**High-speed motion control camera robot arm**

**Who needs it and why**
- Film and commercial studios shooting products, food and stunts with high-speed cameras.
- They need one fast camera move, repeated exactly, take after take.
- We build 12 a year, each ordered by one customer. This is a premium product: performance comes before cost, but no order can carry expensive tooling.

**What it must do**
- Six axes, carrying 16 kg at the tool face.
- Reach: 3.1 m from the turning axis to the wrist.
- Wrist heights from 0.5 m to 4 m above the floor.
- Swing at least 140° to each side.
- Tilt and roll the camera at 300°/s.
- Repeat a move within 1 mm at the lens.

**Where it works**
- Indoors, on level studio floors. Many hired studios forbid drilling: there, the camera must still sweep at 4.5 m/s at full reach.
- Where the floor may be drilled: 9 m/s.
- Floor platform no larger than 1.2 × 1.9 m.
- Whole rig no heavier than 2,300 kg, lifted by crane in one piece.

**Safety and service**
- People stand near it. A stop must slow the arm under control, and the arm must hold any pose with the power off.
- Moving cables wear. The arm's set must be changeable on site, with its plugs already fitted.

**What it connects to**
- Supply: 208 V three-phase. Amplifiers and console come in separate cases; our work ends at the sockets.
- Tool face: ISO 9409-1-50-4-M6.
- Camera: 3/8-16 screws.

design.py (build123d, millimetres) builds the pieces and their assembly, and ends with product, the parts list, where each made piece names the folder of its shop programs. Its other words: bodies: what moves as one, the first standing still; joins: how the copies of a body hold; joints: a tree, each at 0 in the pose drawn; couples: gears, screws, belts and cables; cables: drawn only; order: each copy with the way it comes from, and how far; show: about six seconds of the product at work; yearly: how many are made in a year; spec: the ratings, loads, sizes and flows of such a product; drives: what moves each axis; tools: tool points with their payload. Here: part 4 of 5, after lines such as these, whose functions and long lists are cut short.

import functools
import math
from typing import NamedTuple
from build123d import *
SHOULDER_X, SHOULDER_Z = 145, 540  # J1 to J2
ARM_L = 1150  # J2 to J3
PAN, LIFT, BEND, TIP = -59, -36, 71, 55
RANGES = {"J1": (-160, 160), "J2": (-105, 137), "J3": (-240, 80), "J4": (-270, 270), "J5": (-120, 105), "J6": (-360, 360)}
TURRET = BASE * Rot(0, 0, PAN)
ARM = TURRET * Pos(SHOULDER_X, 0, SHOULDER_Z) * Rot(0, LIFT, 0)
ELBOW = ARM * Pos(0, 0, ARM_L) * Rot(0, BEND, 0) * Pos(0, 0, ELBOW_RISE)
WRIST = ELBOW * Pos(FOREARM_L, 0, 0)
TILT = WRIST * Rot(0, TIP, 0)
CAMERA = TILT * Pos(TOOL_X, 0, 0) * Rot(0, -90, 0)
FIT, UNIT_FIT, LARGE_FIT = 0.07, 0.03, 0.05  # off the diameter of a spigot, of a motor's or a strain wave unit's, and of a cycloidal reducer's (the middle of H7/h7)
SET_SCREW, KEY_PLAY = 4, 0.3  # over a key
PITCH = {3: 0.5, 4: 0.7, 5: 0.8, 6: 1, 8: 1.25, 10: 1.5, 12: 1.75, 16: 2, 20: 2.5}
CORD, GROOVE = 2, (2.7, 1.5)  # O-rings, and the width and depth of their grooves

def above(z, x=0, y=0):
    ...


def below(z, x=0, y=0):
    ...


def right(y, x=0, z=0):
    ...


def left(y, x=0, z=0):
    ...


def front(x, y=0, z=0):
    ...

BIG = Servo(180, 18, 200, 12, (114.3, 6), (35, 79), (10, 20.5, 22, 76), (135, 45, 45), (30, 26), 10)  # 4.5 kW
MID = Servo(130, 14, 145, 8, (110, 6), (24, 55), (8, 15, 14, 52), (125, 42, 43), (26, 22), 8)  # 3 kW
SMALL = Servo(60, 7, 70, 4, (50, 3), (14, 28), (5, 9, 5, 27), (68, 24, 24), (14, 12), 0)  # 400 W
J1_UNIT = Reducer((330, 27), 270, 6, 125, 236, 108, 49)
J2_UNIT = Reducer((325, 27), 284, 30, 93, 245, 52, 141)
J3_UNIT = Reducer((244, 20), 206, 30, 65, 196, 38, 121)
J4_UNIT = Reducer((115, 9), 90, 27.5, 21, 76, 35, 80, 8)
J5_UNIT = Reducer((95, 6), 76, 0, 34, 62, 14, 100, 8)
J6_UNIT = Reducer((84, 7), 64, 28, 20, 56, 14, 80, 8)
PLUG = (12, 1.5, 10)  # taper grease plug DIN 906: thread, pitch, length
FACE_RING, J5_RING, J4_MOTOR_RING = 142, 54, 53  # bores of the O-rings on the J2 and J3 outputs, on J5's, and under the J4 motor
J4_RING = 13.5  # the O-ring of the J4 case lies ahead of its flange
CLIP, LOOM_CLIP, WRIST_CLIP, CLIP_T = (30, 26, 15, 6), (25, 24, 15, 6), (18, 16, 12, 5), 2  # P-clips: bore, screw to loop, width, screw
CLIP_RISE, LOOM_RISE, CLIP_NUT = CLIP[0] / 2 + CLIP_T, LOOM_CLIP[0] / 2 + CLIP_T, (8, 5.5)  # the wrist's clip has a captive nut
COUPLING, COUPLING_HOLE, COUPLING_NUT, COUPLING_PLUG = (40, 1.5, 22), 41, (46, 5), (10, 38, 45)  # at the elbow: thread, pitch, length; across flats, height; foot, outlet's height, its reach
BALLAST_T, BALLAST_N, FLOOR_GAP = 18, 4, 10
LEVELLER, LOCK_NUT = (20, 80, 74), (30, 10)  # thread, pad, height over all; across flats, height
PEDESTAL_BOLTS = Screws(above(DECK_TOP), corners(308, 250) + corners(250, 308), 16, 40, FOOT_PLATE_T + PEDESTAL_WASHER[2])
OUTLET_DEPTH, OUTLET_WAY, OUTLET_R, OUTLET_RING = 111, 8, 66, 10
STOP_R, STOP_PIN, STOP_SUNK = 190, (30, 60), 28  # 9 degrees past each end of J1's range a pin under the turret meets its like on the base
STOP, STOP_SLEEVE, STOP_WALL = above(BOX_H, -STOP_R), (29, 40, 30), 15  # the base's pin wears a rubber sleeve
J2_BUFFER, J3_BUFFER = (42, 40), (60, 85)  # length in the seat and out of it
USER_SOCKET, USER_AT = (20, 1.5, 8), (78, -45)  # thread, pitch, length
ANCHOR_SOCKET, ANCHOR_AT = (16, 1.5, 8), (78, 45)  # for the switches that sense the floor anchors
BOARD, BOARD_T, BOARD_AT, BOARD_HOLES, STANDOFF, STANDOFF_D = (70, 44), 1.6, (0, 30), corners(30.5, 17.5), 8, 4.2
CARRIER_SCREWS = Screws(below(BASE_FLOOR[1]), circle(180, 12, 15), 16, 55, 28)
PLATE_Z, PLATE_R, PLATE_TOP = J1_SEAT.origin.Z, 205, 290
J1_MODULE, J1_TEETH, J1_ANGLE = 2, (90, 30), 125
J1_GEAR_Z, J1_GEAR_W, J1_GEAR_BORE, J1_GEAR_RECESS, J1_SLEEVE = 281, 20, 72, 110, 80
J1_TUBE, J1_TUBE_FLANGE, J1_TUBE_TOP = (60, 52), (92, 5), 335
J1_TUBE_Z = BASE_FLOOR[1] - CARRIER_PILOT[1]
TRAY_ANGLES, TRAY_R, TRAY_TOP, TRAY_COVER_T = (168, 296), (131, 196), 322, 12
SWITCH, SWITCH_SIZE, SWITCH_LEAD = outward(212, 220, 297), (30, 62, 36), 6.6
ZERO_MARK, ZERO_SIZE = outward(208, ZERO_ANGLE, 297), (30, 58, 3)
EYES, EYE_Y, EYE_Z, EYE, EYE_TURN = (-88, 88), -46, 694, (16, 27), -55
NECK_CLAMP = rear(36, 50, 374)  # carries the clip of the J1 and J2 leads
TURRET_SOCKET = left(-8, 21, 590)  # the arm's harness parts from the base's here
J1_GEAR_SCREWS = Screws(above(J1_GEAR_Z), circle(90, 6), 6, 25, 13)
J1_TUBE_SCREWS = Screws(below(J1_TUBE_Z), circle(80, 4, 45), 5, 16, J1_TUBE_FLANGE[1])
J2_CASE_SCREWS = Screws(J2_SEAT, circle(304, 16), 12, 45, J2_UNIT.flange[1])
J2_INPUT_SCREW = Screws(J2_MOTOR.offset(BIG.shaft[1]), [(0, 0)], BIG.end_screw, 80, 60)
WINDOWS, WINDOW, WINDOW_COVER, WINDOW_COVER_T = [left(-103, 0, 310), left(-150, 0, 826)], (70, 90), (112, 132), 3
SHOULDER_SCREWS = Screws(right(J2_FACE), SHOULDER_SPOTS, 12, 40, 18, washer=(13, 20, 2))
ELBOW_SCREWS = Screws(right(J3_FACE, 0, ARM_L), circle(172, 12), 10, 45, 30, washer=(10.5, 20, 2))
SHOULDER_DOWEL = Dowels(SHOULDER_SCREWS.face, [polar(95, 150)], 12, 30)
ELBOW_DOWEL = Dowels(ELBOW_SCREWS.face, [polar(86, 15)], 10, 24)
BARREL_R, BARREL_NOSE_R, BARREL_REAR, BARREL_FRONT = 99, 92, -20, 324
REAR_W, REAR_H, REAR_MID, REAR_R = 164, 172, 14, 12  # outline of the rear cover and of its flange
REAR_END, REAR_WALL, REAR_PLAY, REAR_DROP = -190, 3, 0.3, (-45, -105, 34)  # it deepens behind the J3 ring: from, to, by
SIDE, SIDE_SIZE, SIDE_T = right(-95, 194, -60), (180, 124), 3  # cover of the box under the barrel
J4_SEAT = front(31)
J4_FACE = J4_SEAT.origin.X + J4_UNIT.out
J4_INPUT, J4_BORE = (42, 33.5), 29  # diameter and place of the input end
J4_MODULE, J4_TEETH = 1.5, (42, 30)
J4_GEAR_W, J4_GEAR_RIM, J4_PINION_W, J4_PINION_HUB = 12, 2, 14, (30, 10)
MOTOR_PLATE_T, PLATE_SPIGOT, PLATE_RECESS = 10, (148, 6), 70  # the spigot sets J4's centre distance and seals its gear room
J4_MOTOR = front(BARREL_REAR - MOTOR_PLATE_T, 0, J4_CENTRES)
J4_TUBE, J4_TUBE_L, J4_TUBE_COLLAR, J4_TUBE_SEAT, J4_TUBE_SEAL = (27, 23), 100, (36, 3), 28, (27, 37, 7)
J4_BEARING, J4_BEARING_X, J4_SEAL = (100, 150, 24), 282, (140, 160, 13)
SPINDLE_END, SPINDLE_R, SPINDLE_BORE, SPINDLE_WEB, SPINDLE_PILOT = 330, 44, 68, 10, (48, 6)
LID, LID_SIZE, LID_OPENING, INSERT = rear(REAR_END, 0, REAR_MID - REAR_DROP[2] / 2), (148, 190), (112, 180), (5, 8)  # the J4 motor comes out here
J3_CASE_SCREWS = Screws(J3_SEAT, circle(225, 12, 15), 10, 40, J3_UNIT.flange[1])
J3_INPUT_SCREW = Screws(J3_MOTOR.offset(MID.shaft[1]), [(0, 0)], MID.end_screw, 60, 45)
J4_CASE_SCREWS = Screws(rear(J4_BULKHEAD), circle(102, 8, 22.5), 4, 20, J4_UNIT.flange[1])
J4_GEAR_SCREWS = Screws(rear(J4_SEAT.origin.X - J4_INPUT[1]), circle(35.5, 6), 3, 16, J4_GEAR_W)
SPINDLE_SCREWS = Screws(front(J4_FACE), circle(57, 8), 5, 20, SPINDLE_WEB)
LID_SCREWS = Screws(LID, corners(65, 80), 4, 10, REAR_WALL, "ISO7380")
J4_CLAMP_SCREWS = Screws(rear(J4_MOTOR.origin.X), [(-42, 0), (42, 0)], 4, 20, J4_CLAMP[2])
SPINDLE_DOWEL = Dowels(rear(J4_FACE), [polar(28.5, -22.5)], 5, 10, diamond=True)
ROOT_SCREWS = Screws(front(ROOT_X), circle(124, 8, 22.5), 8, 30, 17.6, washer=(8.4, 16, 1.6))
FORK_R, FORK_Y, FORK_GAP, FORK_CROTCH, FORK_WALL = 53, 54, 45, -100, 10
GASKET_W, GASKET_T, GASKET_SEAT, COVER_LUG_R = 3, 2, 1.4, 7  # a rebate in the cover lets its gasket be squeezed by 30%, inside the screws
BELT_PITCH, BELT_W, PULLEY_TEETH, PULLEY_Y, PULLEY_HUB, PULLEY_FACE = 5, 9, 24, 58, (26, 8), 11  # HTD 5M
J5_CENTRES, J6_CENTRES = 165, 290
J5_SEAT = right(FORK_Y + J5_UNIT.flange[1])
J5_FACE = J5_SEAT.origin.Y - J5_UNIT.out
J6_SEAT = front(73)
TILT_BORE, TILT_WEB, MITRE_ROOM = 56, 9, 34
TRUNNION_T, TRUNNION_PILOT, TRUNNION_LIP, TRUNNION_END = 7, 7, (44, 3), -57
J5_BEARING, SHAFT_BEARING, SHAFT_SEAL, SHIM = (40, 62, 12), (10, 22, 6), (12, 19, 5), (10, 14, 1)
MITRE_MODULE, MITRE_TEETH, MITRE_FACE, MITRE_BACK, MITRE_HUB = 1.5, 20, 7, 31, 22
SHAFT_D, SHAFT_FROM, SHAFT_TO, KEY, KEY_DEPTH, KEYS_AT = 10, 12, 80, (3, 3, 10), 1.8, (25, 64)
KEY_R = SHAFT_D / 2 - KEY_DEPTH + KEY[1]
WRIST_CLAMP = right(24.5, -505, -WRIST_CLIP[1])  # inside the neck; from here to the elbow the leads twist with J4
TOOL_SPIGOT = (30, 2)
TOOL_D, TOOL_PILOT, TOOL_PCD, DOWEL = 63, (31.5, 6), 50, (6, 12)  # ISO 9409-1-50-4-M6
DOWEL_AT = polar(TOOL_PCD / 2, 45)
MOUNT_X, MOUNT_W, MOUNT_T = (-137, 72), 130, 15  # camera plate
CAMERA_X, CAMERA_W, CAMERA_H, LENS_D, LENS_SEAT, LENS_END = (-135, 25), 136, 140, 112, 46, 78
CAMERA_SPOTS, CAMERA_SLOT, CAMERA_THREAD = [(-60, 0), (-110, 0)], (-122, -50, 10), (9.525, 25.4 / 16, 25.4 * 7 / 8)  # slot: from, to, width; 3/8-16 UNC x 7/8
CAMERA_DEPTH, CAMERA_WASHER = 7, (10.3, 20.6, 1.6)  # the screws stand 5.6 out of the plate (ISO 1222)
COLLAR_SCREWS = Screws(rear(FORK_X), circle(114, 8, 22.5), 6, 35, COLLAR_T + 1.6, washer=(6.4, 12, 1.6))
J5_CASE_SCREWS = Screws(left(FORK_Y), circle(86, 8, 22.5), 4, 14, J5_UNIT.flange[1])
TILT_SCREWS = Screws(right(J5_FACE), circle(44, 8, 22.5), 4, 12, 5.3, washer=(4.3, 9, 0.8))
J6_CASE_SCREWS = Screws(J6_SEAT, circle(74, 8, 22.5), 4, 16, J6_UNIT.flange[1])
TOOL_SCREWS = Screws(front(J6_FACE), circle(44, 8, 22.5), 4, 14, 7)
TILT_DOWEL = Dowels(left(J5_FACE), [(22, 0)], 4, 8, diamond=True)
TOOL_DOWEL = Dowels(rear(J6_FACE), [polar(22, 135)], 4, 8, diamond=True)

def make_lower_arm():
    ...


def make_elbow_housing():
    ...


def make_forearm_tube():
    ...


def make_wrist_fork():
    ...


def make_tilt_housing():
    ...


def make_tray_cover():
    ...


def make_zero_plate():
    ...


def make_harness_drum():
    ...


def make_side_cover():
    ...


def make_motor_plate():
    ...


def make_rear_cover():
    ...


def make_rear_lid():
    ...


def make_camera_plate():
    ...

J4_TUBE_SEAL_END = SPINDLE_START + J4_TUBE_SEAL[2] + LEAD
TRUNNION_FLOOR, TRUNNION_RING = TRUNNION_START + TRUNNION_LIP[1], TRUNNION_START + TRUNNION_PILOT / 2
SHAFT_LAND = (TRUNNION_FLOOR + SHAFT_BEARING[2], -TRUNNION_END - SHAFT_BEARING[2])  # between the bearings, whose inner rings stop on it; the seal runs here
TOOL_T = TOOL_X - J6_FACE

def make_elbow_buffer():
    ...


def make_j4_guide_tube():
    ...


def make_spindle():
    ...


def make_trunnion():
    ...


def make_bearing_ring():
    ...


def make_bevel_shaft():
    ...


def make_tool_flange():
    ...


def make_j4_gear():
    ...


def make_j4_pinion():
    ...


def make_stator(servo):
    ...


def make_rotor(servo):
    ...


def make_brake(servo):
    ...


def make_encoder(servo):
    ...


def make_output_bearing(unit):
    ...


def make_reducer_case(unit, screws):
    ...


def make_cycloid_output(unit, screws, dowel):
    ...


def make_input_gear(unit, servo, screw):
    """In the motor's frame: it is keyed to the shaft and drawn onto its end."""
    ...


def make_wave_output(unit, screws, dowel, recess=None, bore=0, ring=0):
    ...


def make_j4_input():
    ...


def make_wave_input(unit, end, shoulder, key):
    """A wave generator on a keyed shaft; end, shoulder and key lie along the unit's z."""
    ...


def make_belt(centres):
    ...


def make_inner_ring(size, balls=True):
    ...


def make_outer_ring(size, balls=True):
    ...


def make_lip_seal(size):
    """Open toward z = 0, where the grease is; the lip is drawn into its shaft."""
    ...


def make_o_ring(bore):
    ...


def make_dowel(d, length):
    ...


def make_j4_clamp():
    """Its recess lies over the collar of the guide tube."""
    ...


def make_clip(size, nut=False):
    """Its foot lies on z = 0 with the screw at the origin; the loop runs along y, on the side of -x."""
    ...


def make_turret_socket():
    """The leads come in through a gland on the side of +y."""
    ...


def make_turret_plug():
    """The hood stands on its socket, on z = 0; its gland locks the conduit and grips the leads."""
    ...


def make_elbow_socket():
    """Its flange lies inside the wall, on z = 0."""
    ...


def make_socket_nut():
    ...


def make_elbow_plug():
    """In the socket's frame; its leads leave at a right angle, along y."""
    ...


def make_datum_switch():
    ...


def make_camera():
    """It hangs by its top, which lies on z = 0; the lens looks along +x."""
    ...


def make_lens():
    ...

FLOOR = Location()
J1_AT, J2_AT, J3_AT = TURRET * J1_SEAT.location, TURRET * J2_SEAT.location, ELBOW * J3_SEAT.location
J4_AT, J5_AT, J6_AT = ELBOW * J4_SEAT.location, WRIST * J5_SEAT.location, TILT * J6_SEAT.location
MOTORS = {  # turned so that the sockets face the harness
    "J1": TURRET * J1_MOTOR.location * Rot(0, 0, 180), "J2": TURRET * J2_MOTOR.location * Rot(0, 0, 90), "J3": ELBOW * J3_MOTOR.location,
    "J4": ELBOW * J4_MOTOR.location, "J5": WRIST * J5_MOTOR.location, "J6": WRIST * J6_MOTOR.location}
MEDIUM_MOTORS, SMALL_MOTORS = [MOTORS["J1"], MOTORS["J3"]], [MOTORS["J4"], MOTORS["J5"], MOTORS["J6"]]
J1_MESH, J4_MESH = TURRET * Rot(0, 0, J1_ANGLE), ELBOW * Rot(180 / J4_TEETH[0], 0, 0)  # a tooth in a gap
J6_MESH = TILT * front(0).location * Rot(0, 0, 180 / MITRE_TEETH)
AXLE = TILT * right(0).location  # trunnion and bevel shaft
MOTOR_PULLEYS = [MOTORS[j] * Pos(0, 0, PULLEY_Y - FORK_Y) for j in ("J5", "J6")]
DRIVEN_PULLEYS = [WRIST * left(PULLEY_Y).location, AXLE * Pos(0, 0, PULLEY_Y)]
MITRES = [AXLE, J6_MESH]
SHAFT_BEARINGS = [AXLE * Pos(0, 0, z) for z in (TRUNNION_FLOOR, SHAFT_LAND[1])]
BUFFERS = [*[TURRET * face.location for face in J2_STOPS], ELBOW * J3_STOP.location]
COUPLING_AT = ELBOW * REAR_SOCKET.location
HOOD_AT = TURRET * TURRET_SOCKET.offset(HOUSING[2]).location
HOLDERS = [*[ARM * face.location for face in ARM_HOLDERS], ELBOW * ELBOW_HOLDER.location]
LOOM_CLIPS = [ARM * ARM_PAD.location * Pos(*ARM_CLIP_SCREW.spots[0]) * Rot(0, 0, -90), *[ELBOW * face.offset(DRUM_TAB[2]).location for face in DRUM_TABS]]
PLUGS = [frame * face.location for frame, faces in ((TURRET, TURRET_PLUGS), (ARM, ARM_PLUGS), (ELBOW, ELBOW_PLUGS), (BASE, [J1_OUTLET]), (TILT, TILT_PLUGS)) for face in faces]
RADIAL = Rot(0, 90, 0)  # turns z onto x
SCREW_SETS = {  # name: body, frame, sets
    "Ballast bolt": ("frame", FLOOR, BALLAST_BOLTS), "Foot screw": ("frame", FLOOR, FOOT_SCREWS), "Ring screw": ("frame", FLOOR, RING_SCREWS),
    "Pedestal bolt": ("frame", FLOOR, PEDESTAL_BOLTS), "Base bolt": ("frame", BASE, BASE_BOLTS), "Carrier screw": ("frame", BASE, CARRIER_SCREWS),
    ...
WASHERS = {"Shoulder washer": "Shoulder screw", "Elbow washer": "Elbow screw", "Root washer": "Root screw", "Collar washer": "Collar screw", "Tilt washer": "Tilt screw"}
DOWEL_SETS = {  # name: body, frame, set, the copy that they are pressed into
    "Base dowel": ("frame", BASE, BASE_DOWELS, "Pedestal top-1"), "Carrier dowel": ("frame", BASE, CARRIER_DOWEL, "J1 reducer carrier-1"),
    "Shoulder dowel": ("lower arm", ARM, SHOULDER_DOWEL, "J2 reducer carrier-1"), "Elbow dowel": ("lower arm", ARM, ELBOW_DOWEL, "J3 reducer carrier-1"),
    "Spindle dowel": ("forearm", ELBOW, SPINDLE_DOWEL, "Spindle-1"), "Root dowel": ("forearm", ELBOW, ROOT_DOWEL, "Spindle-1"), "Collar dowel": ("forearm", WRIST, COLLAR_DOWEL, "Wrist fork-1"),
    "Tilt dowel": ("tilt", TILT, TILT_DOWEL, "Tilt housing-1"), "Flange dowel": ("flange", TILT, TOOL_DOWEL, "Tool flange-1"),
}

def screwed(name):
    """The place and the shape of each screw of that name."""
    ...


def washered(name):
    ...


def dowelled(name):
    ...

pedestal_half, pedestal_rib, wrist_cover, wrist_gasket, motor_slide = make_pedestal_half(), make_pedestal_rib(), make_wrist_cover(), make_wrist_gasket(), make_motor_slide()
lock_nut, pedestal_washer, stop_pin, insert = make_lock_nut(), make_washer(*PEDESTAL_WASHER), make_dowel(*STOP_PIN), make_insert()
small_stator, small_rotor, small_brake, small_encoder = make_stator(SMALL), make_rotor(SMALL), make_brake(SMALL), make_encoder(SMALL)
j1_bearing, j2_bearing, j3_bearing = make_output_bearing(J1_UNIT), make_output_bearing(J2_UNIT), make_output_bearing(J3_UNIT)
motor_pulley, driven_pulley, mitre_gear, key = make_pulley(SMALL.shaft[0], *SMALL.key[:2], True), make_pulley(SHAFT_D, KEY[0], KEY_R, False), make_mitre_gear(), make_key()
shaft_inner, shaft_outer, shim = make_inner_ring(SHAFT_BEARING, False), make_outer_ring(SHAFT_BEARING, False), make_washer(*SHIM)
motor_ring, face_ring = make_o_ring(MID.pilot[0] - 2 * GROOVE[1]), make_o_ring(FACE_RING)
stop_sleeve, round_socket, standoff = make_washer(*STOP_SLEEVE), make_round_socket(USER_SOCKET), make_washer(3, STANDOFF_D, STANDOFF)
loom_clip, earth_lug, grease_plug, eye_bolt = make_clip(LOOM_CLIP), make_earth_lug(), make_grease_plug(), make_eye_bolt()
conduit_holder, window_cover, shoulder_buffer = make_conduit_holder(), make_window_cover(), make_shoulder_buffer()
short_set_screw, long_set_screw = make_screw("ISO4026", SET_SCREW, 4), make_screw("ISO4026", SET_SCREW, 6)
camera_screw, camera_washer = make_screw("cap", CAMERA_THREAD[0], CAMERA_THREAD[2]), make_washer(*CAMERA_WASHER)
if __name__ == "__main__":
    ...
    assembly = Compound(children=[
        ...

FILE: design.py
        TURRET * Pos(0, 0, TRAY_TOP) * make_tray_cover(),  # Tray cover-1
        TURRET * SWITCH.location * make_datum_switch(),  # Datum switch-1
        TURRET * ZERO_MARK.location * make_zero_plate(),  # Zero plate-1
        TURRET * NECK_CLAMP.location * Rot(0, 0, 90) * make_clip(CLIP),  # Harness clip-1
        TURRET * TURRET_SOCKET.location * make_turret_socket(),  # Turret socket-1
        HOOD_AT * make_turret_plug(),  # Turret plug-1
        *[TURRET * Pos(SHOULDER_X + x, EYE_Y, EYE_Z) * Rot(0, 0, EYE_TURN) * eye_bolt for x in EYES],  # Eye bolt
        *[at * grease_plug for at in PLUGS],  # Grease plug

        J2_AT * make_reducer_case(J2_UNIT, J2_CASE_SCREWS),  # J2 reducer case-1
        *[J2_AT * Pos(0, 0, z) * j2_bearing for z in J2_UNIT.races],  # J2 main bearing
        J2_AT * Rot(0, 0, -LIFT) * make_cycloid_output(J2_UNIT, SHOULDER_SCREWS, SHOULDER_DOWEL),  # J2 reducer carrier-1
        MOTORS["J2"] * make_input_gear(J2_UNIT, BIG, J2_INPUT_SCREW),  # J2 reducer input-1
        J2_AT * Pos(0, 0, -J2_UNIT.back / 2) * make_o_ring(J2_UNIT.body - 2 * GROOVE[1]),  # J2 O-ring-1
        MOTORS["J2"] * make_stator(BIG),  # Large stator-1
        MOTORS["J2"] * make_rotor(BIG),  # Large rotor-1
        MOTORS["J2"] * make_brake(BIG),  # Large brake-1
        MOTORS["J2"] * make_encoder(BIG),  # Large encoder-1
        MOTORS["J2"] * Pos(0, 0, BIG.pilot[1] / 2) * make_o_ring(BIG.pilot[0] - 2 * GROOVE[1]),  # Large motor O-ring-1
        *[at * Pos(0, 0, unit.out - GROOVE[1] / 2) * face_ring for at, unit in ((J2_AT, J2_UNIT), (J3_AT, J3_UNIT))],  # Output O-ring
        ARM * make_lower_arm(),  # Lower arm-1
        *[ARM * face.location * window_cover for face in WINDOWS],  # Window cover
        *[at * conduit_holder for at in HOLDERS],  # Conduit holder
        *[at * loom_clip for at in LOOM_CLIPS],  # Loom clip

        J3_AT * make_reducer_case(J3_UNIT, J3_CASE_SCREWS),  # J3 reducer case-1
        *[J3_AT * Pos(0, 0, z) * j3_bearing for z in J3_UNIT.races],  # J3 main bearing
        J3_AT * Rot(0, 0, BEND) * make_cycloid_output(J3_UNIT, ELBOW_SCREWS, ELBOW_DOWEL),  # J3 reducer carrier-1
        MOTORS["J3"] * make_input_gear(J3_UNIT, MID, J3_INPUT_SCREW),  # J3 reducer input-1
        J3_AT * Pos(0, 0, -J3_UNIT.back / 2) * make_o_ring(J3_UNIT.body - 2 * GROOVE[1]),  # J3 O-ring-1
        ELBOW * make_elbow_housing(),  # Elbow housing-1
        BUFFERS[2] * make_elbow_buffer(),  # Elbow buffer-1
        BUFFERS[2] * Pos(0, 0, J3_BUFFER[1] - STOP_SLEEVE[2]) * stop_sleeve,  # Stop sleeve-4
        ELBOW * SIDE.location * make_side_cover(),  # Side cover-1
        ELBOW * make_harness_drum(),  # Harness drum-1
        ELBOW * make_motor_plate(),  # Motor plate-1
        ELBOW * front(BARREL_REAR + PLATE_SPIGOT[1] / 2, 0, REAR_MID).location * make_o_ring(PLATE_SPIGOT[0] - 2 * GROOVE[1]),  # Motor plate O-ring-1
        MOTORS["J4"] * Pos(0, 0, GROOVE[1] / 2) * make_o_ring(J4_MOTOR_RING),  # J4 motor O-ring-1
        ELBOW * front(J4_MOTOR.origin.X).location * make_j4_guide_tube(),  # J4 guide tube-1
        ELBOW * J4_CLAMP_SCREWS.face.location * make_j4_clamp(),  # J4 clamp-1
        ELBOW * make_rear_cover(),  # Rear cover-1
        *[ELBOW * LID.location * Pos(*spot) * insert for spot in LID_SCREWS.spots],  # Insert
        ELBOW * LID.location * make_rear_lid(),  # Rear lid-1
        COUPLING_AT * make_elbow_socket(),  # Elbow socket-1
        COUPLING_AT * Pos(0, 0, REAR_WALL) * make_socket_nut(),  # Socket nut-1
        COUPLING_AT * make_elbow_plug(),  # Elbow plug-1

        *[at * small_stator for at in SMALL_MOTORS],  # Small stator
        *[at * small_rotor for at in SMALL_MOTORS],  # Small rotor
        *[at * small_brake for at in SMALL_MOTORS],  # Small brake
        *[at * small_encoder for at in SMALL_MOTORS],  # Small encoder
        MOTORS["J4"] * Pos(0, 0, SMALL.pilot[1] + 1) * make_j4_pinion(),  # J4 pinion-1
        MOTORS["J4"] * Pos(SMALL.key[1] + 6, 0, SMALL.pilot[1] + 1 + J4_PINION_HUB[1] / 2) * RADIAL * long_set_screw,  # Pinion set screw-1
        J4_MESH * J4_GEAR_SCREWS.face.location * make_j4_gear(),  # J4 gear-1
        J4_AT * make_reducer_case(J4_UNIT, J4_CASE_SCREWS),  # J4 reducer case-1
        J4_AT * Pos(0, 0, J4_UNIT.races[0]) * make_output_bearing(J4_UNIT),  # J4 crossed roller bearing-1
        J4_AT * make_wave_output(J4_UNIT, SPINDLE_SCREWS, SPINDLE_DOWEL, SPINDLE_PILOT, J4_BORE),  # J4 flexspline-1
        J4_MESH * J4_SEAT.location * make_j4_input(),  # J4 wave generator-1
        J4_AT * Pos(0, 0, J4_RING) * make_o_ring(J4_UNIT.body - 2 * GROOVE[1]),  # J4 O-ring-1
        ELBOW * front(0).location * make_spindle(),  # Spindle-1
        ELBOW * front(J4_FACE - SPINDLE_PILOT[1] / 2).location * make_o_ring(SPINDLE_PILOT[0] - 2 * GROOVE[1]),  # Spindle O-ring-1
        ELBOW * front(J4_TUBE_SEAL_END - J4_TUBE_SEAL[2]).location * make_lip_seal(J4_TUBE_SEAL),  # Guide tube seal-1
        ELBOW * front(J4_BEARING_X).location * make_inner_ring(J4_BEARING),  # Spindle bearing inner-1
        ELBOW * front(J4_BEARING_X).location * make_outer_ring(J4_BEARING),  # Spindle bearing outer-1
        ELBOW * front(BARREL_FRONT - J4_SEAL[2]).location * make_lip_seal(J4_SEAL),  # J4 seal-1
        ELBOW * make_forearm_tube(),  # Forearm tube-1

        WRIST * make_wrist_fork(),  # Wrist fork-1
        WRIST * WRIST_CLAMP.location * Rot(0, 0, -90) * make_clip(WRIST_CLIP, True),  # Wrist clip-1
        *[WRIST * side.location * wrist_cover for side in (left(FORK_Y), right(-FORK_Y))],  # Wrist cover
        *[WRIST * side.offset(GASKET_SEAT - GASKET_T).location * wrist_gasket for side in (left(FORK_Y), right(-FORK_Y))],  # Wrist gasket
        *[at * motor_slide for at in SMALL_MOTORS[1:]],  # Motor slide
        *[at * motor_pulley for at in MOTOR_PULLEYS],  # Motor pulley
        *[at * driven_pulley for at in DRIVEN_PULLEYS],  # Driven pulley
        *[at * Pos(SMALL.key[1] + 4, 0, PULLEY_HUB[1] / 2) * RADIAL * short_set_screw for at in MOTOR_PULLEYS],  # Motor pulley set screw
        *[at * Pos(KEY_R + 6, 0, PULLEY_HUB[1] / 2) * RADIAL * long_set_screw for at in DRIVEN_PULLEYS],  # Driven pulley set screw
        WRIST * left(PULLEY_Y).location * make_belt(J5_CENTRES),  # J5 belt-1
        WRIST * right(-PULLEY_Y).location * make_belt(J6_CENTRES),  # J6 belt-1
        J5_AT * make_reducer_case(J5_UNIT, J5_CASE_SCREWS),  # J5 reducer case-1
        J5_AT * Pos(0, 0, J5_UNIT.races[0]) * make_output_bearing(J5_UNIT),  # J5 crossed roller bearing-1
        TILT * J5_SEAT.location * make_wave_output(J5_UNIT, TILT_SCREWS, TILT_DOWEL, ring=J5_RING),  # J5 flexspline-1
        TILT * right(J5_FACE + GROOVE[1] / 2).location * make_o_ring(J5_RING),  # J5 O-ring-1
        J5_AT * make_wave_input(J5_UNIT, *(J5_SEAT.origin.Y - y for y in (SHAFT_TO, PULLEY_Y, KEYS_AT[1]))),  # J5 wave generator-1
        WRIST * right(0).location * make_bearing_ring(),  # Bearing ring-1
        AXLE * Pos(0, 0, FORK_GAP) * make_inner_ring(J5_BEARING),  # Trunnion bearing inner-1
        AXLE * Pos(0, 0, FORK_GAP) * make_outer_ring(J5_BEARING),  # Trunnion bearing outer-1

        TILT * make_tilt_housing(),  # Tilt housing-1
        AXLE * make_trunnion(),  # Trunnion-1
        AXLE * Pos(0, 0, TRUNNION_RING) * make_o_ring(TILT_BORE - 2 * GROOVE[1]),  # Trunnion O-ring-1
        AXLE * Pos(0, 0, SHAFT_LAND[1] - SHAFT_SEAL[2] - 1) * make_lip_seal(SHAFT_SEAL),  # Shaft seal-1
        AXLE * make_bevel_shaft(),  # Bevel shaft-1
        *[at * shaft_inner for at in SHAFT_BEARINGS],  # Shaft bearing inner
        *[at * shaft_outer for at in SHAFT_BEARINGS],  # Shaft bearing outer
        *[AXLE * Pos(0, 0, z) * shim for z in (MITRE_BACK, -TRUNNION_END)],  # Shim
        *[AXLE * Pos(SHAFT_D / 2 - KEY_DEPTH, 0, z) * RADIAL * key for z in KEYS_AT],  # Key
        *[at * mitre_gear for at in MITRES],  # Mitre gear
        *[at * Pos(KEY_R + 4, 0, KEYS_AT[0]) * RADIAL * short_set_screw for at in MITRES],  # Mitre set screw
        J6_AT * make_reducer_case(J6_UNIT, J6_CASE_SCREWS),  # J6 reducer case-1
        J6_AT * Pos(0, 0, J6_UNIT.races[0]) * make_output_bearing(J6_UNIT),  # J6 crossed roller bearing-1
        J6_AT * make_wave_output(J6_UNIT, TOOL_SCREWS, TOOL_DOWEL, TOOL_SPIGOT),  # J6 flexspline-1
        J6_AT * Pos(0, 0, -J6_UNIT.back / 2) * make_o_ring(J6_UNIT.body - 2 * GROOVE[1]),  # J6 O-ring-1
        J6_MESH * Pos(0, 0, J6_SEAT.origin.X) * make_wave_input(J6_UNIT, *(x - J6_SEAT.origin.X for x in (SHAFT_FROM, MITRE_BACK, KEYS_AT[0]))),  # J6 wave generator-1
        CAMERA * below(TOOL_T).location * make_tool_flange(),  # Tool flange-1
        CAMERA * Pos(*DOWEL_AT, -DOWEL[1] / 2) * make_dowel(*DOWEL),  # Dowel-1
        CAMERA * make_camera_plate(),  # Camera plate-1
        CAMERA * Pos(0, 0, -MOUNT_T) * make_camera(),  # Camera-1
        CAMERA * front(LENS_SEAT, 0, -MOUNT_T - CAMERA_H / 2).location * make_lens(),  # Lens-1
        *[CAMERA * Pos(*spot) * camera_washer for spot in CAMERA_SPOTS],  # Camera washer
        *[CAMERA * Pos(*spot, CAMERA_WASHER[2]) * camera_screw for spot in CAMERA_SPOTS],  # Camera screw

        *[at * dowel for at, dowel in dowelled("Base dowel")],  # Base dowel
        *[at * dowel for at, dowel in dowelled("Carrier dowel")],  # Carrier dowel
        *[at * dowel for at, dowel in dowelled("Shoulder dowel")],  # Shoulder dowel
        *[at * dowel for at, dowel in dowelled("Elbow dowel")],  # Elbow dowel
        *[at * dowel for at, dowel in dowelled("Spindle dowel")],  # Spindle dowel
        *[at * dowel for at, dowel in dowelled("Root dowel")],  # Root dowel
        *[at * dowel for at, dowel in dowelled("Collar dowel")],  # Collar dowel
        *[at * dowel for at, dowel in dowelled("Tilt dowel")],  # Tilt dowel
        *[at * dowel for at, dowel in dowelled("Flange dowel")],  # Flange dowel
        *[at * washer for at, washer in washered("Shoulder washer")],  # Shoulder washer
        *[at * washer for at, washer in washered("Elbow washer")],  # Elbow washer
        *[at * washer for at, washer in washered("Root washer")],  # Root washer
        *[at * washer for at, washer in washered("Collar washer")],  # Collar washer
        *[at * washer for at, washer in washered("Tilt washer")],  # Tilt washer

        *[at * screw for at, screw in screwed("Ballast bolt")],  # Ballast bolt
        *[at * screw for at, screw in screwed("Foot screw")],  # Foot screw
        *[at * screw for at, screw in screwed("Ring screw")],  # Ring screw
        *[at * screw for at, screw in screwed("Pedestal bolt")],  # Pedestal bolt
        *[at * screw for at, screw in screwed("Base bolt")],  # Base bolt
        *[at * screw for at, screw in screwed("Carrier screw")],  # Carrier screw
        *[at * screw for at, screw in screwed("Panel screw")],  # Panel screw
        *[at * screw for at, screw in screwed("Battery cover screw")],  # Battery cover screw
        *[at * screw for at, screw in screwed("Socket screw")],  # Socket screw
        *[at * screw for at, screw in screwed("Power socket screw")],  # Power socket screw
        *[at * screw for at, screw in screwed("Earth screw")],  # Earth screw
        *[at * screw for at, screw in screwed("Board screw")],  # Board screw
        *[at * screw for at, screw in screwed("Cell holder screw")],  # Cell holder screw
        *[at * screw for at, screw in screwed("Guide tube screw")],  # Guide tube screw
        *[at * screw for at, screw in screwed("Datum post screw")],  # Datum post screw
        *[at * screw for at, screw in screwed("Entry frame screw")],  # Entry frame screw
        *[at * screw for at, screw in screwed("J1 case screw")],  # J1 case screw
        *[at * screw for at, screw in screwed("J1 motor screw")],  # J1 motor screw
        *[at * screw for at, screw in screwed("J2 case screw")],  # J2 case screw
        *[at * screw for at, screw in screwed("J2 motor screw")],  # J2 motor screw
        *[at * screw for at, screw in screwed("Tray screw")],  # Tray screw
        *[at * screw for at, screw in screwed("Switch screw")],  # Switch screw
        *[at * screw for at, screw in screwed("Zero plate screw")],  # Zero plate screw
        *[at * screw for at, screw in screwed("Turret clip screw")],  # Turret clip screw

        *[at * screw for at, screw in screwed("Turret socket screw")],  # Turret socket screw
        *[at * screw for at, screw in screwed("J1 gear screw")],  # J1 gear screw
        *[at * screw for at, screw in screwed("J1 pinion screw")],  # J1 pinion screw
        *[at * screw for at, screw in screwed("J2 draw screw")],  # J2 draw screw
        *[at * screw for at, screw in screwed("Shoulder screw")],  # Shoulder screw
        *[at * screw for at, screw in screwed("Elbow screw")],  # Elbow screw
        *[at * screw for at, screw in screwed("Window screw")],  # Window screw
        *[at * screw for at, screw in screwed("Arm clip screw")],  # Arm clip screw
        *[at * screw for at, screw in screwed("Arm earth screw")],  # Arm earth screw
        *[at * screw for at, screw in screwed("Arm holder screw")],  # Arm holder screw
        *[at * screw for at, screw in screwed("Elbow clip screw")],  # Elbow clip screw
        *[at * screw for at, screw in screwed("Elbow holder screw")],  # Elbow holder screw
        *[at * screw for at, screw in screwed("J4 clamp screw")],  # J4 clamp screw
        *[at * screw for at, screw in screwed("Lid screw")],  # Lid screw
        *[at * screw for at, screw in screwed("J3 case screw")],  # J3 case screw
        *[at * screw for at, screw in screwed("J3 motor screw")],  # J3 motor screw
        *[at * screw for at, screw in screwed("J4 case screw")],  # J4 case screw
        *[at * screw for at, screw in screwed("Motor plate screw")],  # Motor plate screw
        *[at * screw for at, screw in screwed("J4 motor screw")],  # J4 motor screw
        *[at * screw for at, screw in screwed("Rear cover screw")],  # Rear cover screw
        *[at * screw for at, screw in screwed("Side cover screw")],  # Side cover screw
        *[at * screw for at, screw in screwed("J3 draw screw")],  # J3 draw screw
        *[at * screw for at, screw in screwed("J4 gear screw")],  # J4 gear screw
        *[at * screw for at, screw in screwed("Spindle screw")],  # Spindle screw
        *[at * screw for at, screw in screwed("Root screw")],  # Root screw
        *[at * screw for at, screw in screwed("Collar screw")],  # Collar screw
        *[at * screw for at, screw in screwed("J5 case screw")],  # J5 case screw
        *[at * screw for at, screw in screwed("Bearing ring screw")],  # Bearing ring screw
        *[at * screw for at, screw in screwed("Wrist motor screw")],  # Wrist motor screw
        *[at * screw for at, screw in screwed("Slide screw")],  # Slide screw
        *[at * screw for at, screw in screwed("Wrist cover screw")],  # Wrist cover screw
        *[at * screw for at, screw in screwed("Wrist clip screw")],  # Wrist clip screw
        *[at * screw for at, screw in screwed("Tilt screw")],  # Tilt screw
        *[at * screw for at, screw in screwed("Trunnion screw")],  # Trunnion screw
        *[at * screw for at, screw in screwed("J6 case screw")],  # J6 case screw
        *[at * screw for at, screw in screwed("Tool flange screw")],  # Tool flange screw
        *[at * screw for at, screw in screwed("Camera plate screw")],  # Camera plate screw
    ])


# ================================================================ product
def point(frame, x=0, y=0, z=0):
    return [round(v, 3) for v in (frame * Pos(x, y, z)).position]


def way(frame, x=0, y=0, z=0):
    return [round(v, 7) for v in ((frame * Pos(x, y, z)).position - frame.position).normalized()]


def copies(name, count):
    return [f"{name}-{k}" for k in range(1, count + 1)]


def screws_of(name):
    return copies(name, sum(len(s.spots) for s in SCREW_SETS[name][2:]))


def washers_of(name):
    return copies(name, len(screws_of(WASHERS[name])))


def dowels_of(name):
    return copies(name, len(DOWEL_SETS[name][2].spots))


def thread(male, face, d, length, spots=((0, 0),), pitch=None):
    return [{"male": male, "d": d, "pitch": pitch or PITCH[d], "from": point(face.location, *spot), "to": point(face.location, *spot, -length)} for spot in spots]


def holes(screws, face):
    return thread(False, face, screws.d, screws.depth, screws.spots)


def made(name, material, finish):
    return {name: {"folder": name.lower().replace(" ", "_"), "material": material, "finish": finish}}


def bought(sold_as, grams, finish="bright steel", material="steel C45", **more):
    return {"bought": sold_as, "material": material, "finish": finish, "grams": grams, **more}


def rubber(sold_as, grams, **more):
    return bought(sold_as, grams, "black rubber", "rubber NBR", **more)


def dowel_piece(dowels):
    d, length = dowels.d, dowels.length
    if dowels.diamond:
        return bought(f"diamond locating pin {d} x {length}, hardened steel, shank m6, head {d - UNIT_FIT:g}", round(0.005 * d * d * length, 1), material="bearing steel 100Cr6")
    return {"bought": f"ISO2338 {d}x{length}"}


def servo_pieces(size, servo, sold_as, grams):
    end = thread(False, above(servo.shaft[1]), servo.end_screw, 2.5 * servo.end_screw) if servo.end_screw else []
    return {f"{size} stator": bought(sold_as, grams[0], BLACK), f"{size} rotor": bought(sold_as, grams[1], threads=end),
            f"{size} brake": bought(sold_as, grams[2], BLACK), f"{size} encoder": bought(sold_as, grams[3], "black plastic", "PBT-GF30")}


def servo_case(size, k=1):
    return [f"{size} {part}-{k}" for part in ("stator", "brake", "encoder")]


def reducer_names(joint):
    """Case, output bearing, output and input."""
    parts = ("reducer case", "main bearing", "reducer carrier", "reducer input") if joint < "J4" else ("reducer case", "crossed roller bearing", "flexspline", "wave generator")
    return [f"{joint} {part}" for part in parts]


def reducer_pieces(joint, sold_as, grams, output_holes, input_holes=()):
    finishes, threads = (BLACK, "bright steel", "blackened steel", "bright steel"), ([], [], output_holes, list(input_holes))
    return {name: bought(sold_as, g, finish, "bearing steel 100Cr6", threads=t) for name, g, finish, t in zip(reducer_names(joint), grams, finishes, threads)}


def reducer_case(joint):
    case, bearing = reducer_names(joint)[:2]
    return [f"{case}-1", *copies(bearing, 2 if joint < "J4" else 1)]


def reducer_ends(joint):
    """The input and the output."""
    return [f"{name}-1" for name in reducer_names(joint)[:1:-1]]


BLACK, ANODISED = "#15181b paint", "#15181b anodised aluminium"
STEEL, IRON, CAST_LIGHT, LIGHT, SHEET, GEAR_STEEL = "mild steel S235", "ductile iron", "aluminium A356", "aluminium 6061-T6", "aluminium 5052-H32", "case-hardening steel 16MnCr5"
SET_HOLE = functools.partial(thread, False, d=SET_SCREW)

PIECES = {
    **made("Deck", STEEL, BLACK), **made("Ballast plate", STEEL, BLACK), **made("Bottom plate", STEEL, BLACK), **made("Foot block", STEEL, "blackened steel"),
    **made("Pedestal foot", STEEL, BLACK), **made("Pedestal half", STEEL, BLACK), **made("Pedestal rib", STEEL, BLACK), **made("Pedestal top", STEEL, BLACK),
    **made("Base", IRON, BLACK), **made("Connector panel", STEEL, BLACK), **made("Battery cover", STEEL, BLACK), **made("Backup board", "FR4", "green"),
    **made("Datum post", "steel C45", "blackened steel"), **made("J1 guide tube", "steel C45", "bright steel"), **made("J1 gear", GEAR_STEEL, "bright steel"), **made("J1 pinion", GEAR_STEEL, "bright steel"),
    **made("Turret", IRON, BLACK), **made("Tray cover", SHEET, BLACK), **made("Zero plate", SHEET, BLACK), **made("Shoulder buffer", STEEL, "blackened steel"), **made("Elbow buffer", STEEL, "blackened steel"),
    **made("Lower arm", CAST_LIGHT, BLACK), **made("Window cover", SHEET, BLACK), **made("Harness drum", "PA12", "black plastic"),
    **made("Elbow housing", CAST_LIGHT, BLACK), **made("Side cover", SHEET, BLACK), **made("Motor plate", LIGHT, "aluminium"), **made("Rear cover", "PA12", BLACK), **made("Rear lid", "acetal (POM)", "black plastic"),
    **made("J4 guide tube", "steel C45", "bright steel"), **made("J4 gear", GEAR_STEEL, "bright steel"), **made("J4 pinion", GEAR_STEEL, "bright steel"),
    **made("Spindle", "aluminium 7075-T6", ANODISED), **made("Forearm tube", CAST_LIGHT, BLACK),
    **made("Wrist fork", CAST_LIGHT, BLACK), **made("Wrist cover", LIGHT, BLACK), **made("Wrist gasket", "foam", "black rubber"), **made("Motor slide", LIGHT, "aluminium"), **made("Bearing ring", "steel C45", "blackened steel"),
    **made("Tilt housing", CAST_LIGHT, BLACK), **made("Trunnion", "steel C45", "bright steel"), **made("Bevel shaft", "steel C45", "bright steel"),
    **made("Tool flange", "steel C45", "blackened steel"), **made("Camera plate", LIGHT, ANODISED),

    **servo_pieces("Large", BIG, "AC servo motor 200 V 4.5 kW, 21.5 N m at 33 A, 5000 rpm at most, 180 frame, with oil seal, 24 V brake of 24.5 N m and absolute encoder", (13500, 6200, 3500, 800)),
    **servo_pieces("Medium", MID, "AC servo motor 200 V 3 kW, 9.8 N m, 6000 rpm at most, 130 frame, with oil seal, 24 V brake of 12 N m and absolute encoder", (7400, 3300, 1900, 400)),
    **servo_pieces("Small", SMALL, "AC servo motor 200 V 400 W, 1.27 N m, 6000 rpm at most, 60 frame, with oil seal, 24 V brake of 1.27 N m and absolute encoder", (880, 370, 350, 100)),
    **reducer_pieces("J1", "hollow cycloidal reducer, size 200, 49 to 1, 1960 N m, with main bearings and seal", (16500, 1500, 30500, 5000),
                     holes(CARRIER_SCREWS, above(J1_UNIT.out)) + holes(J1_TUBE_SCREWS, above(PLATE_Z - J1_TUBE_Z)), holes(J1_GEAR_SCREWS, below(PLATE_Z - J1_GEAR_Z))),
    **reducer_pieces("J2", "cycloidal reducer, size 320, 141 to 1, 3136 N m, with main bearings, seal and input gear", (14000, 1700, 25000, 1450), holes(SHOULDER_SCREWS, above(J2_UNIT.out))),
    **reducer_pieces("J3", "cycloidal reducer, size 110, 121 to 1, 1078 N m, with main bearings, seal and input gear", (4900, 600, 10500, 600), holes(ELBOW_SCREWS, above(J3_UNIT.out))),
    **reducer_pieces("J4", "strain wave gear unit of size 25 with a 29 mm hollow shaft, ratio 80, 63 N m, its crossed roller bearing for 21.8 kN dynamic and 35.8 kN static", (1100, 60, 690, 200),
                     holes(SPINDLE_SCREWS, above(J4_UNIT.out)), holes(J4_GEAR_SCREWS, below(-J4_INPUT[1]))),
    **reducer_pieces("J5", "strain wave gear unit of size 20 with a keyed input shaft, ratio 100, 52 N m", (620, 35, 420, 125), holes(TILT_SCREWS, above(J5_UNIT.out))),
    **reducer_pieces("J6", "strain wave gear unit of size 17 with a keyed input shaft, ratio 80, 29 N m", (490, 20, 380, 110), holes(TOOL_SCREWS, above(J6_UNIT.out))),
    "Motor pulley": bought("timing pulley HTD 5M, 24 teeth, 9 mm belt, two flanges, bore 14, keyway", 42, "aluminium", LIGHT, threads=SET_HOLE(front(PULLEY_HUB[0] / 2, 0, PULLEY_HUB[1] / 2), length=3.7)),
    "Driven pulley": bought("timing pulley HTD 5M, 24 teeth, 9 mm belt, no flanges, bore 10, keyway", 43, "aluminium", LIGHT, threads=SET_HOLE(front(PULLEY_HUB[0] / 2, 0, PULLEY_HUB[1] / 2), length=6.5)),
    "J5 belt": rubber(f"timing belt HTD 5M, {2 * J5_CENTRES + PULLEY_TEETH * BELT_PITCH} long, {BELT_W} wide", 16, flexible=True),
    "J6 belt": rubber(f"timing belt HTD 5M, {2 * J6_CENTRES + PULLEY_TEETH * BELT_PITCH} long, {BELT_W} wide", 25, flexible=True),
    "Mitre gear": bought("hardened mitre gear, module 1.5, 20 teeth, bore 10, keyway", 55, threads=SET_HOLE(front(MITRE_HUB / 2, 0, KEYS_AT[0]), length=4.5)),
    "Spindle bearing inner": bought("ball bearing 6020-2RS, 100 x 150 x 24", 750, material="bearing steel 100Cr6"),
    "Spindle bearing outer": bought("ball bearing 6020-2RS, 100 x 150 x 24", 500, material="bearing steel 100Cr6"),
    "Trunnion bearing inner": bought("ball bearing 6908-2RS, 40 x 62 x 12", 62, material="bearing steel 100Cr6"),
    "Trunnion bearing outer": bought("ball bearing 6908-2RS, 40 x 62 x 12", 50, material="bearing steel 100Cr6"),
    "Shaft bearing inner": {"bought": "BEARING 6900"}, "Shaft bearing outer": {"bought": "BEARING 6900"},
    "Shim": bought("shim ring DIN988 10 x 14 x 1", 0.6), "Key": bought("parallel key DIN6885 A 3 x 3 x 10, steel C45", 0.66),
    "Pinion washer": bought("shaft end washer 8.4 x 32 x 5, blackened steel", 29, "blackened steel"),
    "J1 seal": rubber("rotary shaft seal 60 x 80 x 8, type A, nbr", 22), "J4 seal": rubber("rotary shaft seal 140 x 160 x 13, type A, nbr", 85),
    "Guide tube seal": rubber("rotary shaft seal 27 x 37 x 7, type A, nbr", 5), "Shaft seal": rubber("rotary shaft seal 12 x 19 x 5, type A, nbr", 1.5),
    **{f"{name} O-ring": {"bought": f"ORING {round(d - 2 * GROOVE[1], 1)}x{CORD}"}
       for name, d in (("J1", J1_UNIT.body), ("J2", J2_UNIT.body), ("J3", J3_UNIT.body), ("Medium motor", MID.pilot[0]), ("Large motor", BIG.pilot[0]), ("Guide tube", J1_TUBE[0]),
                       ("J4", J4_UNIT.body), ("J6", J6_UNIT.body), ("Motor plate", PLATE_SPIGOT[0]), ("Spindle", SPINDLE_PILOT[0]), ("Trunnion", TILT_BORE))},
    **{f"{name} O-ring": {"bought": f"ORING {bore}x{CORD}"} for name, bore in (("Output", FACE_RING), ("J5", J5_RING), ("J4 motor", J4_MOTOR_RING), ("Outlet", OUTLET_RING))},
    "Grease plug": bought("taper screw plug DIN906 M12x1.5, steel, hexagon socket 6", 6.9, "blackened steel", threads=thread(True, Plane.XY, PLUG[0], PLUG[2], pitch=PLUG[1])),
    "Eye bolt": bought("eye bolt DIN580 M16", 273, "blackened steel", threads=thread(True, Plane.XY, *EYE)),
    "Stop sleeve": rubber("rubber bush 29 x 40 x 30, 90 Shore A", 20),
    "Stop pin": {"bought": f"ISO2338 {STOP_PIN[0]}x{STOP_PIN[1]}", "finish": "blackened steel"},
    "Levelling foot": bought("levelling foot M20, steel pad 80 with a non-slip sole, 40 kN", 650, "zinc steel", threads=thread(True, above(LEVELLER[2]), LEVELLER[0], 44)),
    **{name: {"bought": f"ISO7089 M{screws.d}", "finish": "blackened steel"}
       for name, screws in (("Elbow washer", ELBOW_SCREWS), ("Root washer", ROOT_SCREWS), ("Collar washer", COLLAR_SCREWS), ("Tilt washer", TILT_SCREWS))},  # 300 HV
    "Shoulder washer": bought("hardened washer ISO7092 12, 13 x 20 x 2, 300 HV", 2.8, "blackened steel"), "Camera washer": bought("flat washer 3/8 SAE, 10.3 x 20.6 x 1.6", 3.1, "blackened steel"),
    "Lock nut": {"bought": f"ISO4035 M{LEVELLER[0]}"}, "Pedestal washer": {"bought": f"ISO7089 M{PEDESTAL_BOLTS.d}", "finish": "blackened steel"},
    "Ring saddle": bought("bolt-on folding lifting and lashing ring, 10 mm, grade 8, 1.12 t, zinc plated", 95, "zinc steel"), "Lashing ring": bought("bolt-on folding lifting and lashing ring, 10 mm, grade 8, 1.12 t, zinc plated", 150, "zinc steel"),
    "Conduit holder": bought("hinged conduit holder NW29, with a rubber insert that grips 25 mm of leads", 45, "black plastic", "PA6-GF30"),
    "J4 clamp": bought("split cable clamp with a rubber insert, for 17 mm", 55, "black plastic", "PA6-GF30"),
    "Loom clip": bought("P-clip 25 mm, rubber-lined steel, M6", 15, "blackened steel"),
    **{name: bought("heavy-duty connector, size 16B, latched, surface housing and hood with glands, modular inserts 3 x 70 A + 17 x 10 A + 2 x 25 x 5 A + earth, 500 V", grams, BLACK, "aluminium A380")
       for name, grams in (("Turret socket", 480), ("Turret plug", 390))},
    "Harness clip": bought("P-clip 30 mm, rubber-lined steel, M6", 18, "blackened steel"),
    "Wrist clip": bought("P-clip 18 mm, rubber-lined steel, with captive nut M5", 10, "blackened steel", threads=thread(False, above(CLIP_T + CLIP_NUT[1]), WRIST_CLIP[3], CLIP_T + CLIP_NUT[1])),
    "Entry frame": bought("split cable entry frame with strain relief, for 48 mm", 90, "black plastic", "PA6-GF30"),
    "Tube bush": bought("push-on insulating bush for 2 inch conduit, 60 mm", 24, "black plastic", "PA6"),
    "Insert": {"bought": f"INSERT M{LID_SCREWS.d}x{INSERT[1]}"},
    "Bulkhead socket": bought("heavy-duty bulkhead connector, size 48B, coded, modular inserts 4 x 100 A + 8 x 70 A + 24 x 10 A + earth, 500 V", 1150, BLACK, "aluminium A380"),
    "Signal socket": bought("heavy-duty bulkhead connector, size 16B, coded, 72 contacts, 250 V 10 A", 260, BLACK, "aluminium A380"),
    "Elbow socket": bought("keyed circular panel socket M40x1.5, 55 poles, 500 V 13 A", 110, "blackened steel", "aluminium A380", threads=thread(True, above(COUPLING[2]), COUPLING[0], COUPLING[2], pitch=COUPLING[1])),
    "Socket nut": bought("lock nut M40x1.5, brass", 25, "blackened steel", "brass C360", threads=thread(False, above(COUPLING_NUT[1]), COUPLING[0], COUPLING_NUT[1], pitch=COUPLING[1])),
    "Elbow plug": bought("keyed circular plug M40x1.5, right angle, with cable clamp, 55 poles, 500 V 13 A", 190, "blackened steel", "aluminium A380",
                         threads=thread(False, above(COUPLING[2]), COUPLING[0], COUPLING[2] - COUPLING_PLUG[0], pitch=COUPLING[1])),
    "Camera socket": bought("circular panel socket M20x1.5, 12 poles, 30 V 8 A", 35, "blackened steel", "brass C360", threads=thread(True, Plane.XY, USER_SOCKET[0], USER_SOCKET[2], pitch=USER_SOCKET[1])),
    "Anchor socket": bought("circular panel socket M16x1.5, 4 poles, 30 V 4 A", 22, "blackened steel", "brass C360", threads=thread(True, Plane.XY, ANCHOR_SOCKET[0], ANCHOR_SOCKET[2], pitch=ANCHOR_SOCKET[1])),
    "Earth lug": bought("crimped earth lug for 6 mm2, eye 6.4", 3, "copper", "copper"),
    "Cell pack": bought("encoder backup battery 3.6 V 5.2 Ah, two AA lithium thionyl cells in a screw-on holder, with fuse", 55, "black plastic", "ABS"),
    "Datum switch": bought("inductive proximity switch 24 V, PNP, 4 mm range", 160, "blackened steel", "zinc"),
    "Standoff": {"bought": f"STANDOFF M3x{STANDOFF}"},  # self-clinching
    "Dowel": {"bought": f"ISO2338 {DOWEL[0]}x{DOWEL[1]}"}, **{name: dowel_piece(dowels) for name, (_, _, dowels, _) in DOWEL_SETS.items()},
    "Camera": bought("high-speed cinema camera with PL lens, 24 V 80 W", 3400, BLACK, LIGHT, threads=thread(False, Plane.XY, CAMERA_THREAD[0], CAMERA_DEPTH, CAMERA_SPOTS, CAMERA_THREAD[1])),
    "Lens": bought("high-speed cinema camera with PL lens, 24 V 80 W", 600, "aluminium", LIGHT),
    "Camera screw": bought("socket cap screw 3/8-16 UNC x 7/8", 20, "blackened steel", threads=thread(True, Plane.XY, CAMERA_THREAD[0], CAMERA_THREAD[2], pitch=CAMERA_THREAD[1])),
    **{name: {"bought": f"ISO4026 M{SET_SCREW}x{length}"} for name, length in (("Pinion set screw", 6), ("Motor pulley set screw", 4), ("Driven pulley set screw", 6), ("Mitre set screw", 4))},
    **{name: {"bought": f"{s.kind} M{s.d}x{s.length}", "finish": "blackened steel"} for name, (_, _, s, *_) in SCREW_SETS.items()},
}

BODIES = {
    "frame": ["Deck-1"],
    "turret": ["Turret-1", "Stop pin-1", *reducer_case("J1"), "J1 O-ring-1", "J1 seal-1", *servo_case("Medium"), "Medium motor O-ring-1", *reducer_case("J2"), "J2 O-ring-1", *servo_case("Large"),
               "Large motor O-ring-1", "Tray cover-1", "Datum switch-1", "Zero plate-1", "Harness clip-1", "Turret socket-1", "Turret plug-1", *copies("Eye bolt", 2), *copies("Grease plug", 2),
               *copies("Shoulder buffer", 2), "Stop sleeve-2", "Stop sleeve-3"],
    "J1 input": ["J1 reducer input-1", "J1 gear-1"],
    "J1 rotor": ["Medium rotor-1", "J1 pinion-1", "Pinion washer-1"],
    "J2 rotor": ["Large rotor-1", "J2 reducer input-1"],
    "lower arm": ["Lower arm-1", "J2 reducer carrier-1", "J3 reducer carrier-1", *copies("Output O-ring", 2), *copies("Window cover", 2), *copies("Conduit holder", 2),
                  "Loom clip-1", "Earth lug-2", "Grease plug-3", "Grease plug-4"],
    "elbow": ["Elbow housing-1", *reducer_case("J3"), "J3 O-ring-1", *servo_case("Medium", 2), "Medium motor O-ring-2", *reducer_case("J4"), *servo_case("Small"), "Motor plate-1", "J4 guide tube-1",
              "Rear cover-1", *copies("Insert", 4), "Rear lid-1", "Harness drum-1", "Conduit holder-3", *copies("Loom clip", 4)[1:], "J4 clamp-1",
              "Grease plug-5", "Grease plug-6", "Grease plug-7", "Side cover-1", "Spindle bearing outer-1", "J4 seal-1",
              "J4 O-ring-1", "Motor plate O-ring-1", "J4 motor O-ring-1", "Elbow buffer-1", "Stop sleeve-4", "Elbow socket-1", "Socket nut-1", "Elbow plug-1"],
    "J3 rotor": ["Medium rotor-2", "J3 reducer input-1"],
    "J4 input": ["J4 wave generator-1", "J4 gear-1"],
    "J4 rotor": ["Small rotor-1", "J4 pinion-1", "Pinion set screw-1"],
    "forearm": ["Forearm tube-1", "Spindle-1", "J4 flexspline-1", "Spindle bearing inner-1", "Wrist fork-1", *copies("Wrist cover", 2), *copies("Wrist gasket", 2), *copies("Motor slide", 2), *servo_case("Small", 2), *servo_case("Small", 3),
                "J5 belt-1", "J6 belt-1", *reducer_case("J5"), "Bearing ring-1", "Trunnion bearing outer-1", "Camera socket-2", "Wrist clip-1", "Spindle O-ring-1", "Guide tube seal-1"],
    "J5 input": ["J5 wave generator-1", "Driven pulley-1", "Driven pulley set screw-1"],
    "J5 rotor": ["Small rotor-2", "Motor pulley-1", "Motor pulley set screw-1"],
    "J6 rotor": ["Small rotor-3", "Motor pulley-2", "Motor pulley set screw-2"],
    "tilt": ["Tilt housing-1", "J5 flexspline-1", "Trunnion-1", "Trunnion bearing inner-1", *copies("Shaft bearing outer", 2), *reducer_case("J6"),
             "J5 O-ring-1", "J6 O-ring-1", "Trunnion O-ring-1", "Shaft seal-1", "Grease plug-9", "Grease plug-10"],
    "bevel shaft": ["Bevel shaft-1", *copies("Shaft bearing inner", 2), *copies("Shim", 2), *copies("Key", 2), "Mitre gear-1", "Mitre set screw-1", "Driven pulley-2", "Driven pulley set screw-2"],
    "J6 input": ["J6 wave generator-1", "Mitre gear-2", "Mitre set screw-2"],
    "flange": ["Tool flange-1", "J6 flexspline-1", "Dowel-1", "Camera plate-1", "Camera-1", "Lens-1", *copies("Camera washer", 2), *copies("Camera screw", 2)],
}
for name, (body, *_) in SCREW_SETS.items():
    BODIES[body] += screws_of(name)
for name, screws in WASHERS.items():
    BODIES[SCREW_SETS[screws][0]] += washers_of(name)
for name, (body, *_) in DOWEL_SETS.items():
    BODIES[body] += dowels_of(name)

WALLS, LEAVES = copies("Pedestal half", 2), ["Deck-1", *copies("Ballast plate", BALLAST_N - 1), "Bottom plate-1"]
STOP_PINS = [*copies("Stop pin", 2), *copies("Shoulder buffer", 2), "Elbow buffer-1"]
JOINS = [
    *[[upper, lower, "glue"] for upper, lower in zip(LEAVES, LEAVES[1:])],
    *[[wall, plate, "weld"] for wall in WALLS + copies("Pedestal rib", 4) for plate in ("Pedestal foot-1", "Pedestal top-1")], [*WALLS, "weld"],
    *[[f"Pedestal rib-{rib}", f"Pedestal half-{half}", "weld"] for rib, half in ((1, 1), (1, 2), (2, 2), (3, 1), (3, 2), (4, 1))],
    *[[standoff, "Battery cover-1", "press"] for standoff in copies("Standoff", 4)],
    *[[insert, "Rear cover-1", "press"] for insert in copies("Insert", 4)],  # they are melted in
    *[[f"Wrist gasket-{k}", f"Wrist cover-{k}", "glue"] for k in (1, 2)],  # closed-cell EPDM, self-adhesive
    ["Tube bush-1", "J1 guide tube-1", "press"],
    *[[pin, seat, "press"] for pin, seat in zip(STOP_PINS, ("Turret-1", "Base-1", "Turret-1", "Turret-1", "Elbow housing-1"))],
    *[[sleeve, pin, "press"] for sleeve, pin in zip(copies("Stop sleeve", 4), STOP_PINS[1:])],
    *[[dowel, seat, "press"] for name, (*_, seat) in DOWEL_SETS.items() for dowel in dowels_of(name)],
    ["Guide tube seal-1", "Spindle-1", "press"], ["Shaft seal-1", "Trunnion-1", "press"],
    ["J1 seal-1", "Turret-1", "press"], ["J4 seal-1", "Elbow housing-1", "press"], ["J4 guide tube-1", "Motor plate-1", "press"], ["Dowel-1", "Camera plate-1", "press"],
    ["Spindle bearing inner-1", "Spindle-1", "press"], ["Trunnion bearing inner-1", "Trunnion-1", "press"],
    *[[ring, "Bevel shaft-1", "press"] for ring in copies("Shaft bearing inner", 2)],
]


def hinge(name, on, moves, frame, axis, posed=None):
    joint = {"name": name, "type": "hinge", "on": on, "moves": moves, "at": point(frame), "axis": way(frame, *axis)}
    return joint if posed is None else {**joint, "range": [end - posed for end in RANGES[name]]}


X, Y, Z = (1, 0, 0), (0, 1, 0), (0, 0, 1)
JOINTS = [
    hinge("J1", "frame", "turret", J1_AT, (0, 0, -1), PAN), hinge("J2", "turret", "lower arm", ARM, Y, LIFT), hinge("J3", "lower arm", "elbow", ARM * Pos(0, 0, ARM_L), Y, BEND),
    hinge("J4", "elbow", "forearm", J4_AT, Z, 0), hinge("J5", "forearm", "tilt", WRIST, Y, TIP), hinge("J6", "tilt", "flange", J6_AT, Z, 0),
    *[hinge(body, on, body, frame, Z) for body, on, frame in (
        ("J1 input", "turret", J1_AT), ("J1 rotor", "turret", MOTORS["J1"]), ("J2 rotor", "turret", MOTORS["J2"]), ("J3 rotor", "elbow", MOTORS["J3"]),
        ("J4 input", "elbow", J4_AT), ("J4 rotor", "elbow", MOTORS["J4"]), ("J5 input", "forearm", DRIVEN_PULLEYS[0]), ("J5 rotor", "forearm", MOTOR_PULLEYS[0]),
        ("J6 input", "tilt", J6_AT), ("bevel shaft", "tilt", DRIVEN_PULLEYS[1]), ("J6 rotor", "forearm", MOTOR_PULLEYS[1]))],
]

COUPLES = [
    *[{"follows": follows, "drive": joint, "ratio": ratio, "between": reducer_ends(joint), "unit": True} for follows, joint, ratio in (
        ("J1 input", "J1", J1_UNIT.ratio), ("J2 rotor", "J2", -J2_UNIT.ratio), ("J3 rotor", "J3", J3_UNIT.ratio),
        ("J4 input", "J4", -J4_UNIT.ratio), ("J5 input", "J5", -J5_UNIT.ratio), ("J6 input", "J6", -J6_UNIT.ratio))],
    {"follows": "J1 rotor", "drive": "J1 input", "ratio": -J1_TEETH[0] / J1_TEETH[1], "between": ["J1 pinion-1", "J1 gear-1"]},
    {"follows": "J4 rotor", "drive": "J4 input", "ratio": -J4_TEETH[0] / J4_TEETH[1], "between": ["J4 pinion-1", "J4 gear-1"]},
    {"follows": "J5 rotor", "drive": "J5 input", "between": ["Motor pulley-1", "Driven pulley-1"], "belt": "J5 belt-1"},
    {"follows": "bevel shaft", "drive": "J6 input", "ratio": -1, "between": ["Mitre gear-1", "Mitre gear-2"]},
    # The bevel shaft's pulley also turns with J5, one to one, and the controller adds that to J6's motor
    {"follows": "J6 rotor", "drive": "bevel shaft", "between": ["Motor pulley-2", "Driven pulley-2"], "belt": "J6 belt-1"},
]

# Rated: the motor's torque through the gearing at 80 to 85%, or the reducer's rating where that is less. Peak: the lesser of the two likewise.
# Rated torque holds up to the motor's rated speed; the top speed is for seconds at a time.
# The whole speed and peak of J1 to J3 put 14.5 kN m on the floor, against the ballast's 11.3. They are for a deck that is held down by four M16 floor anchors of 12 kN each,
# and the controller frees them only while the anchor loop is closed. Otherwise it holds these three to half their speed and to the torque of their brakes, and the camera to 5.5 m/s.
DRIVES = [{"joint": joint, "by": [f"{size} stator-{k}", f"{size} rotor-{k}"], "rated": rated, "peak": peak, "speed": speed, "brake": True, **more} for joint, size, k, rated, peak, speed, more in (
    ("J1", "Medium", 1, 1170, 3500, 200, {}), ("J2", "Large", 1, 2570, 7700, 200, {}), ("J3", "Medium", 2, 1000, 2690, 255, {}),
    ("J4", "Small", 1, 63, 137, 315, {}), ("J5", "Small", 2, 52, 107, 350, {}), ("J6", "Small", 3, 29, 56, 400, {"with": "J5"}))]


def put(names, frame=FLOOR, side=Z, travel=100):
    return {"put": [names] if isinstance(names, str) else list(names), "from": way(frame, *side), "travel": travel}


def group(name, first, *steps):
    return {"group": name, "steps": [{"put": [first] if isinstance(first, str) else first}, *steps]}


def screw_in(name, k=0):
    """The k-th set of the screws of that name."""
    _, frame, *sets = SCREW_SETS[name]
    count = len(sets[k].spots)
    return put(screws_of(name)[k * count:(k + 1) * count], frame * sets[k].face.location, Z, sets[k].length + 2 * sets[k].d + 10)


def screw_in_sideways(name):
    """Screws that are brought in from the side, one by one, and then driven along their axis."""
    _, frame, screws = SCREW_SETS[name]
    face, lift = frame * screws.face.location, screws.length + 4
    return [{"put": [copy], "path": [[lift * v for v in way(face, *Z)], [250 * v for v in way(face, *spot)]]} for copy, spot in zip(screws_of(name), screws.spots)]


def washers_sideways(name):
    _, frame, screws = SCREW_SETS[WASHERS[name]]
    face = frame * screws.face.location
    return [{"put": [copy], "path": [[4 * v for v in way(face, *Z)], [250 * v for v in way(face, *spot)]]} for copy, spot in zip(washers_of(name), screws.spots)]


def press_in(name):
    _, frame, dowels, _ = DOWEL_SETS[name]
    return put(dowels_of(name), frame * dowels.face.location, Z, dowels.length + 10)


def motor(size, k=1):
    return [*servo_case(size, k), f"{size} rotor-{k}"]


def reducer(joint):
    return reducer_case(joint) + reducer_ends(joint)


def stretched(name):
    return {"put": [name], "in_place": "opened"}  # an O-ring is stretched over its spigot and drops into the groove


def looped(name):
    return {"put": [name], "in_place": "threaded"}  # with the motor slid in, an endless belt is hooked over its pulley and slipped onto the plain one; the motor is then slid back


BACK, RIGHT, DOWNWARD = (-1, 0, 0), (0, -1, 0), (0, 0, -1)
ORDER = [
    group("deck", "Deck-1", put(copies("Foot block", 4), side=DOWNWARD), screw_in("Foot screw"),
          *[step for k in range(1, 5) for step in (group(f"foot {k}", f"Levelling foot-{k}", put(f"Lock nut-{k}", travel=60)), put(f"@foot {k}", side=DOWNWARD))]),
    group("platform", "Bottom plate-1", *[put(plate, travel=30) for plate in reversed(copies("Ballast plate", BALLAST_N - 1))], put("@deck"), screw_in("Ballast bolt")),
    {"put": ["@platform"]},
    *[put([f"Ring saddle-{k}", f"Lashing ring-{k}"], travel=30) for k in range(1, 5)], screw_in("Ring screw"),
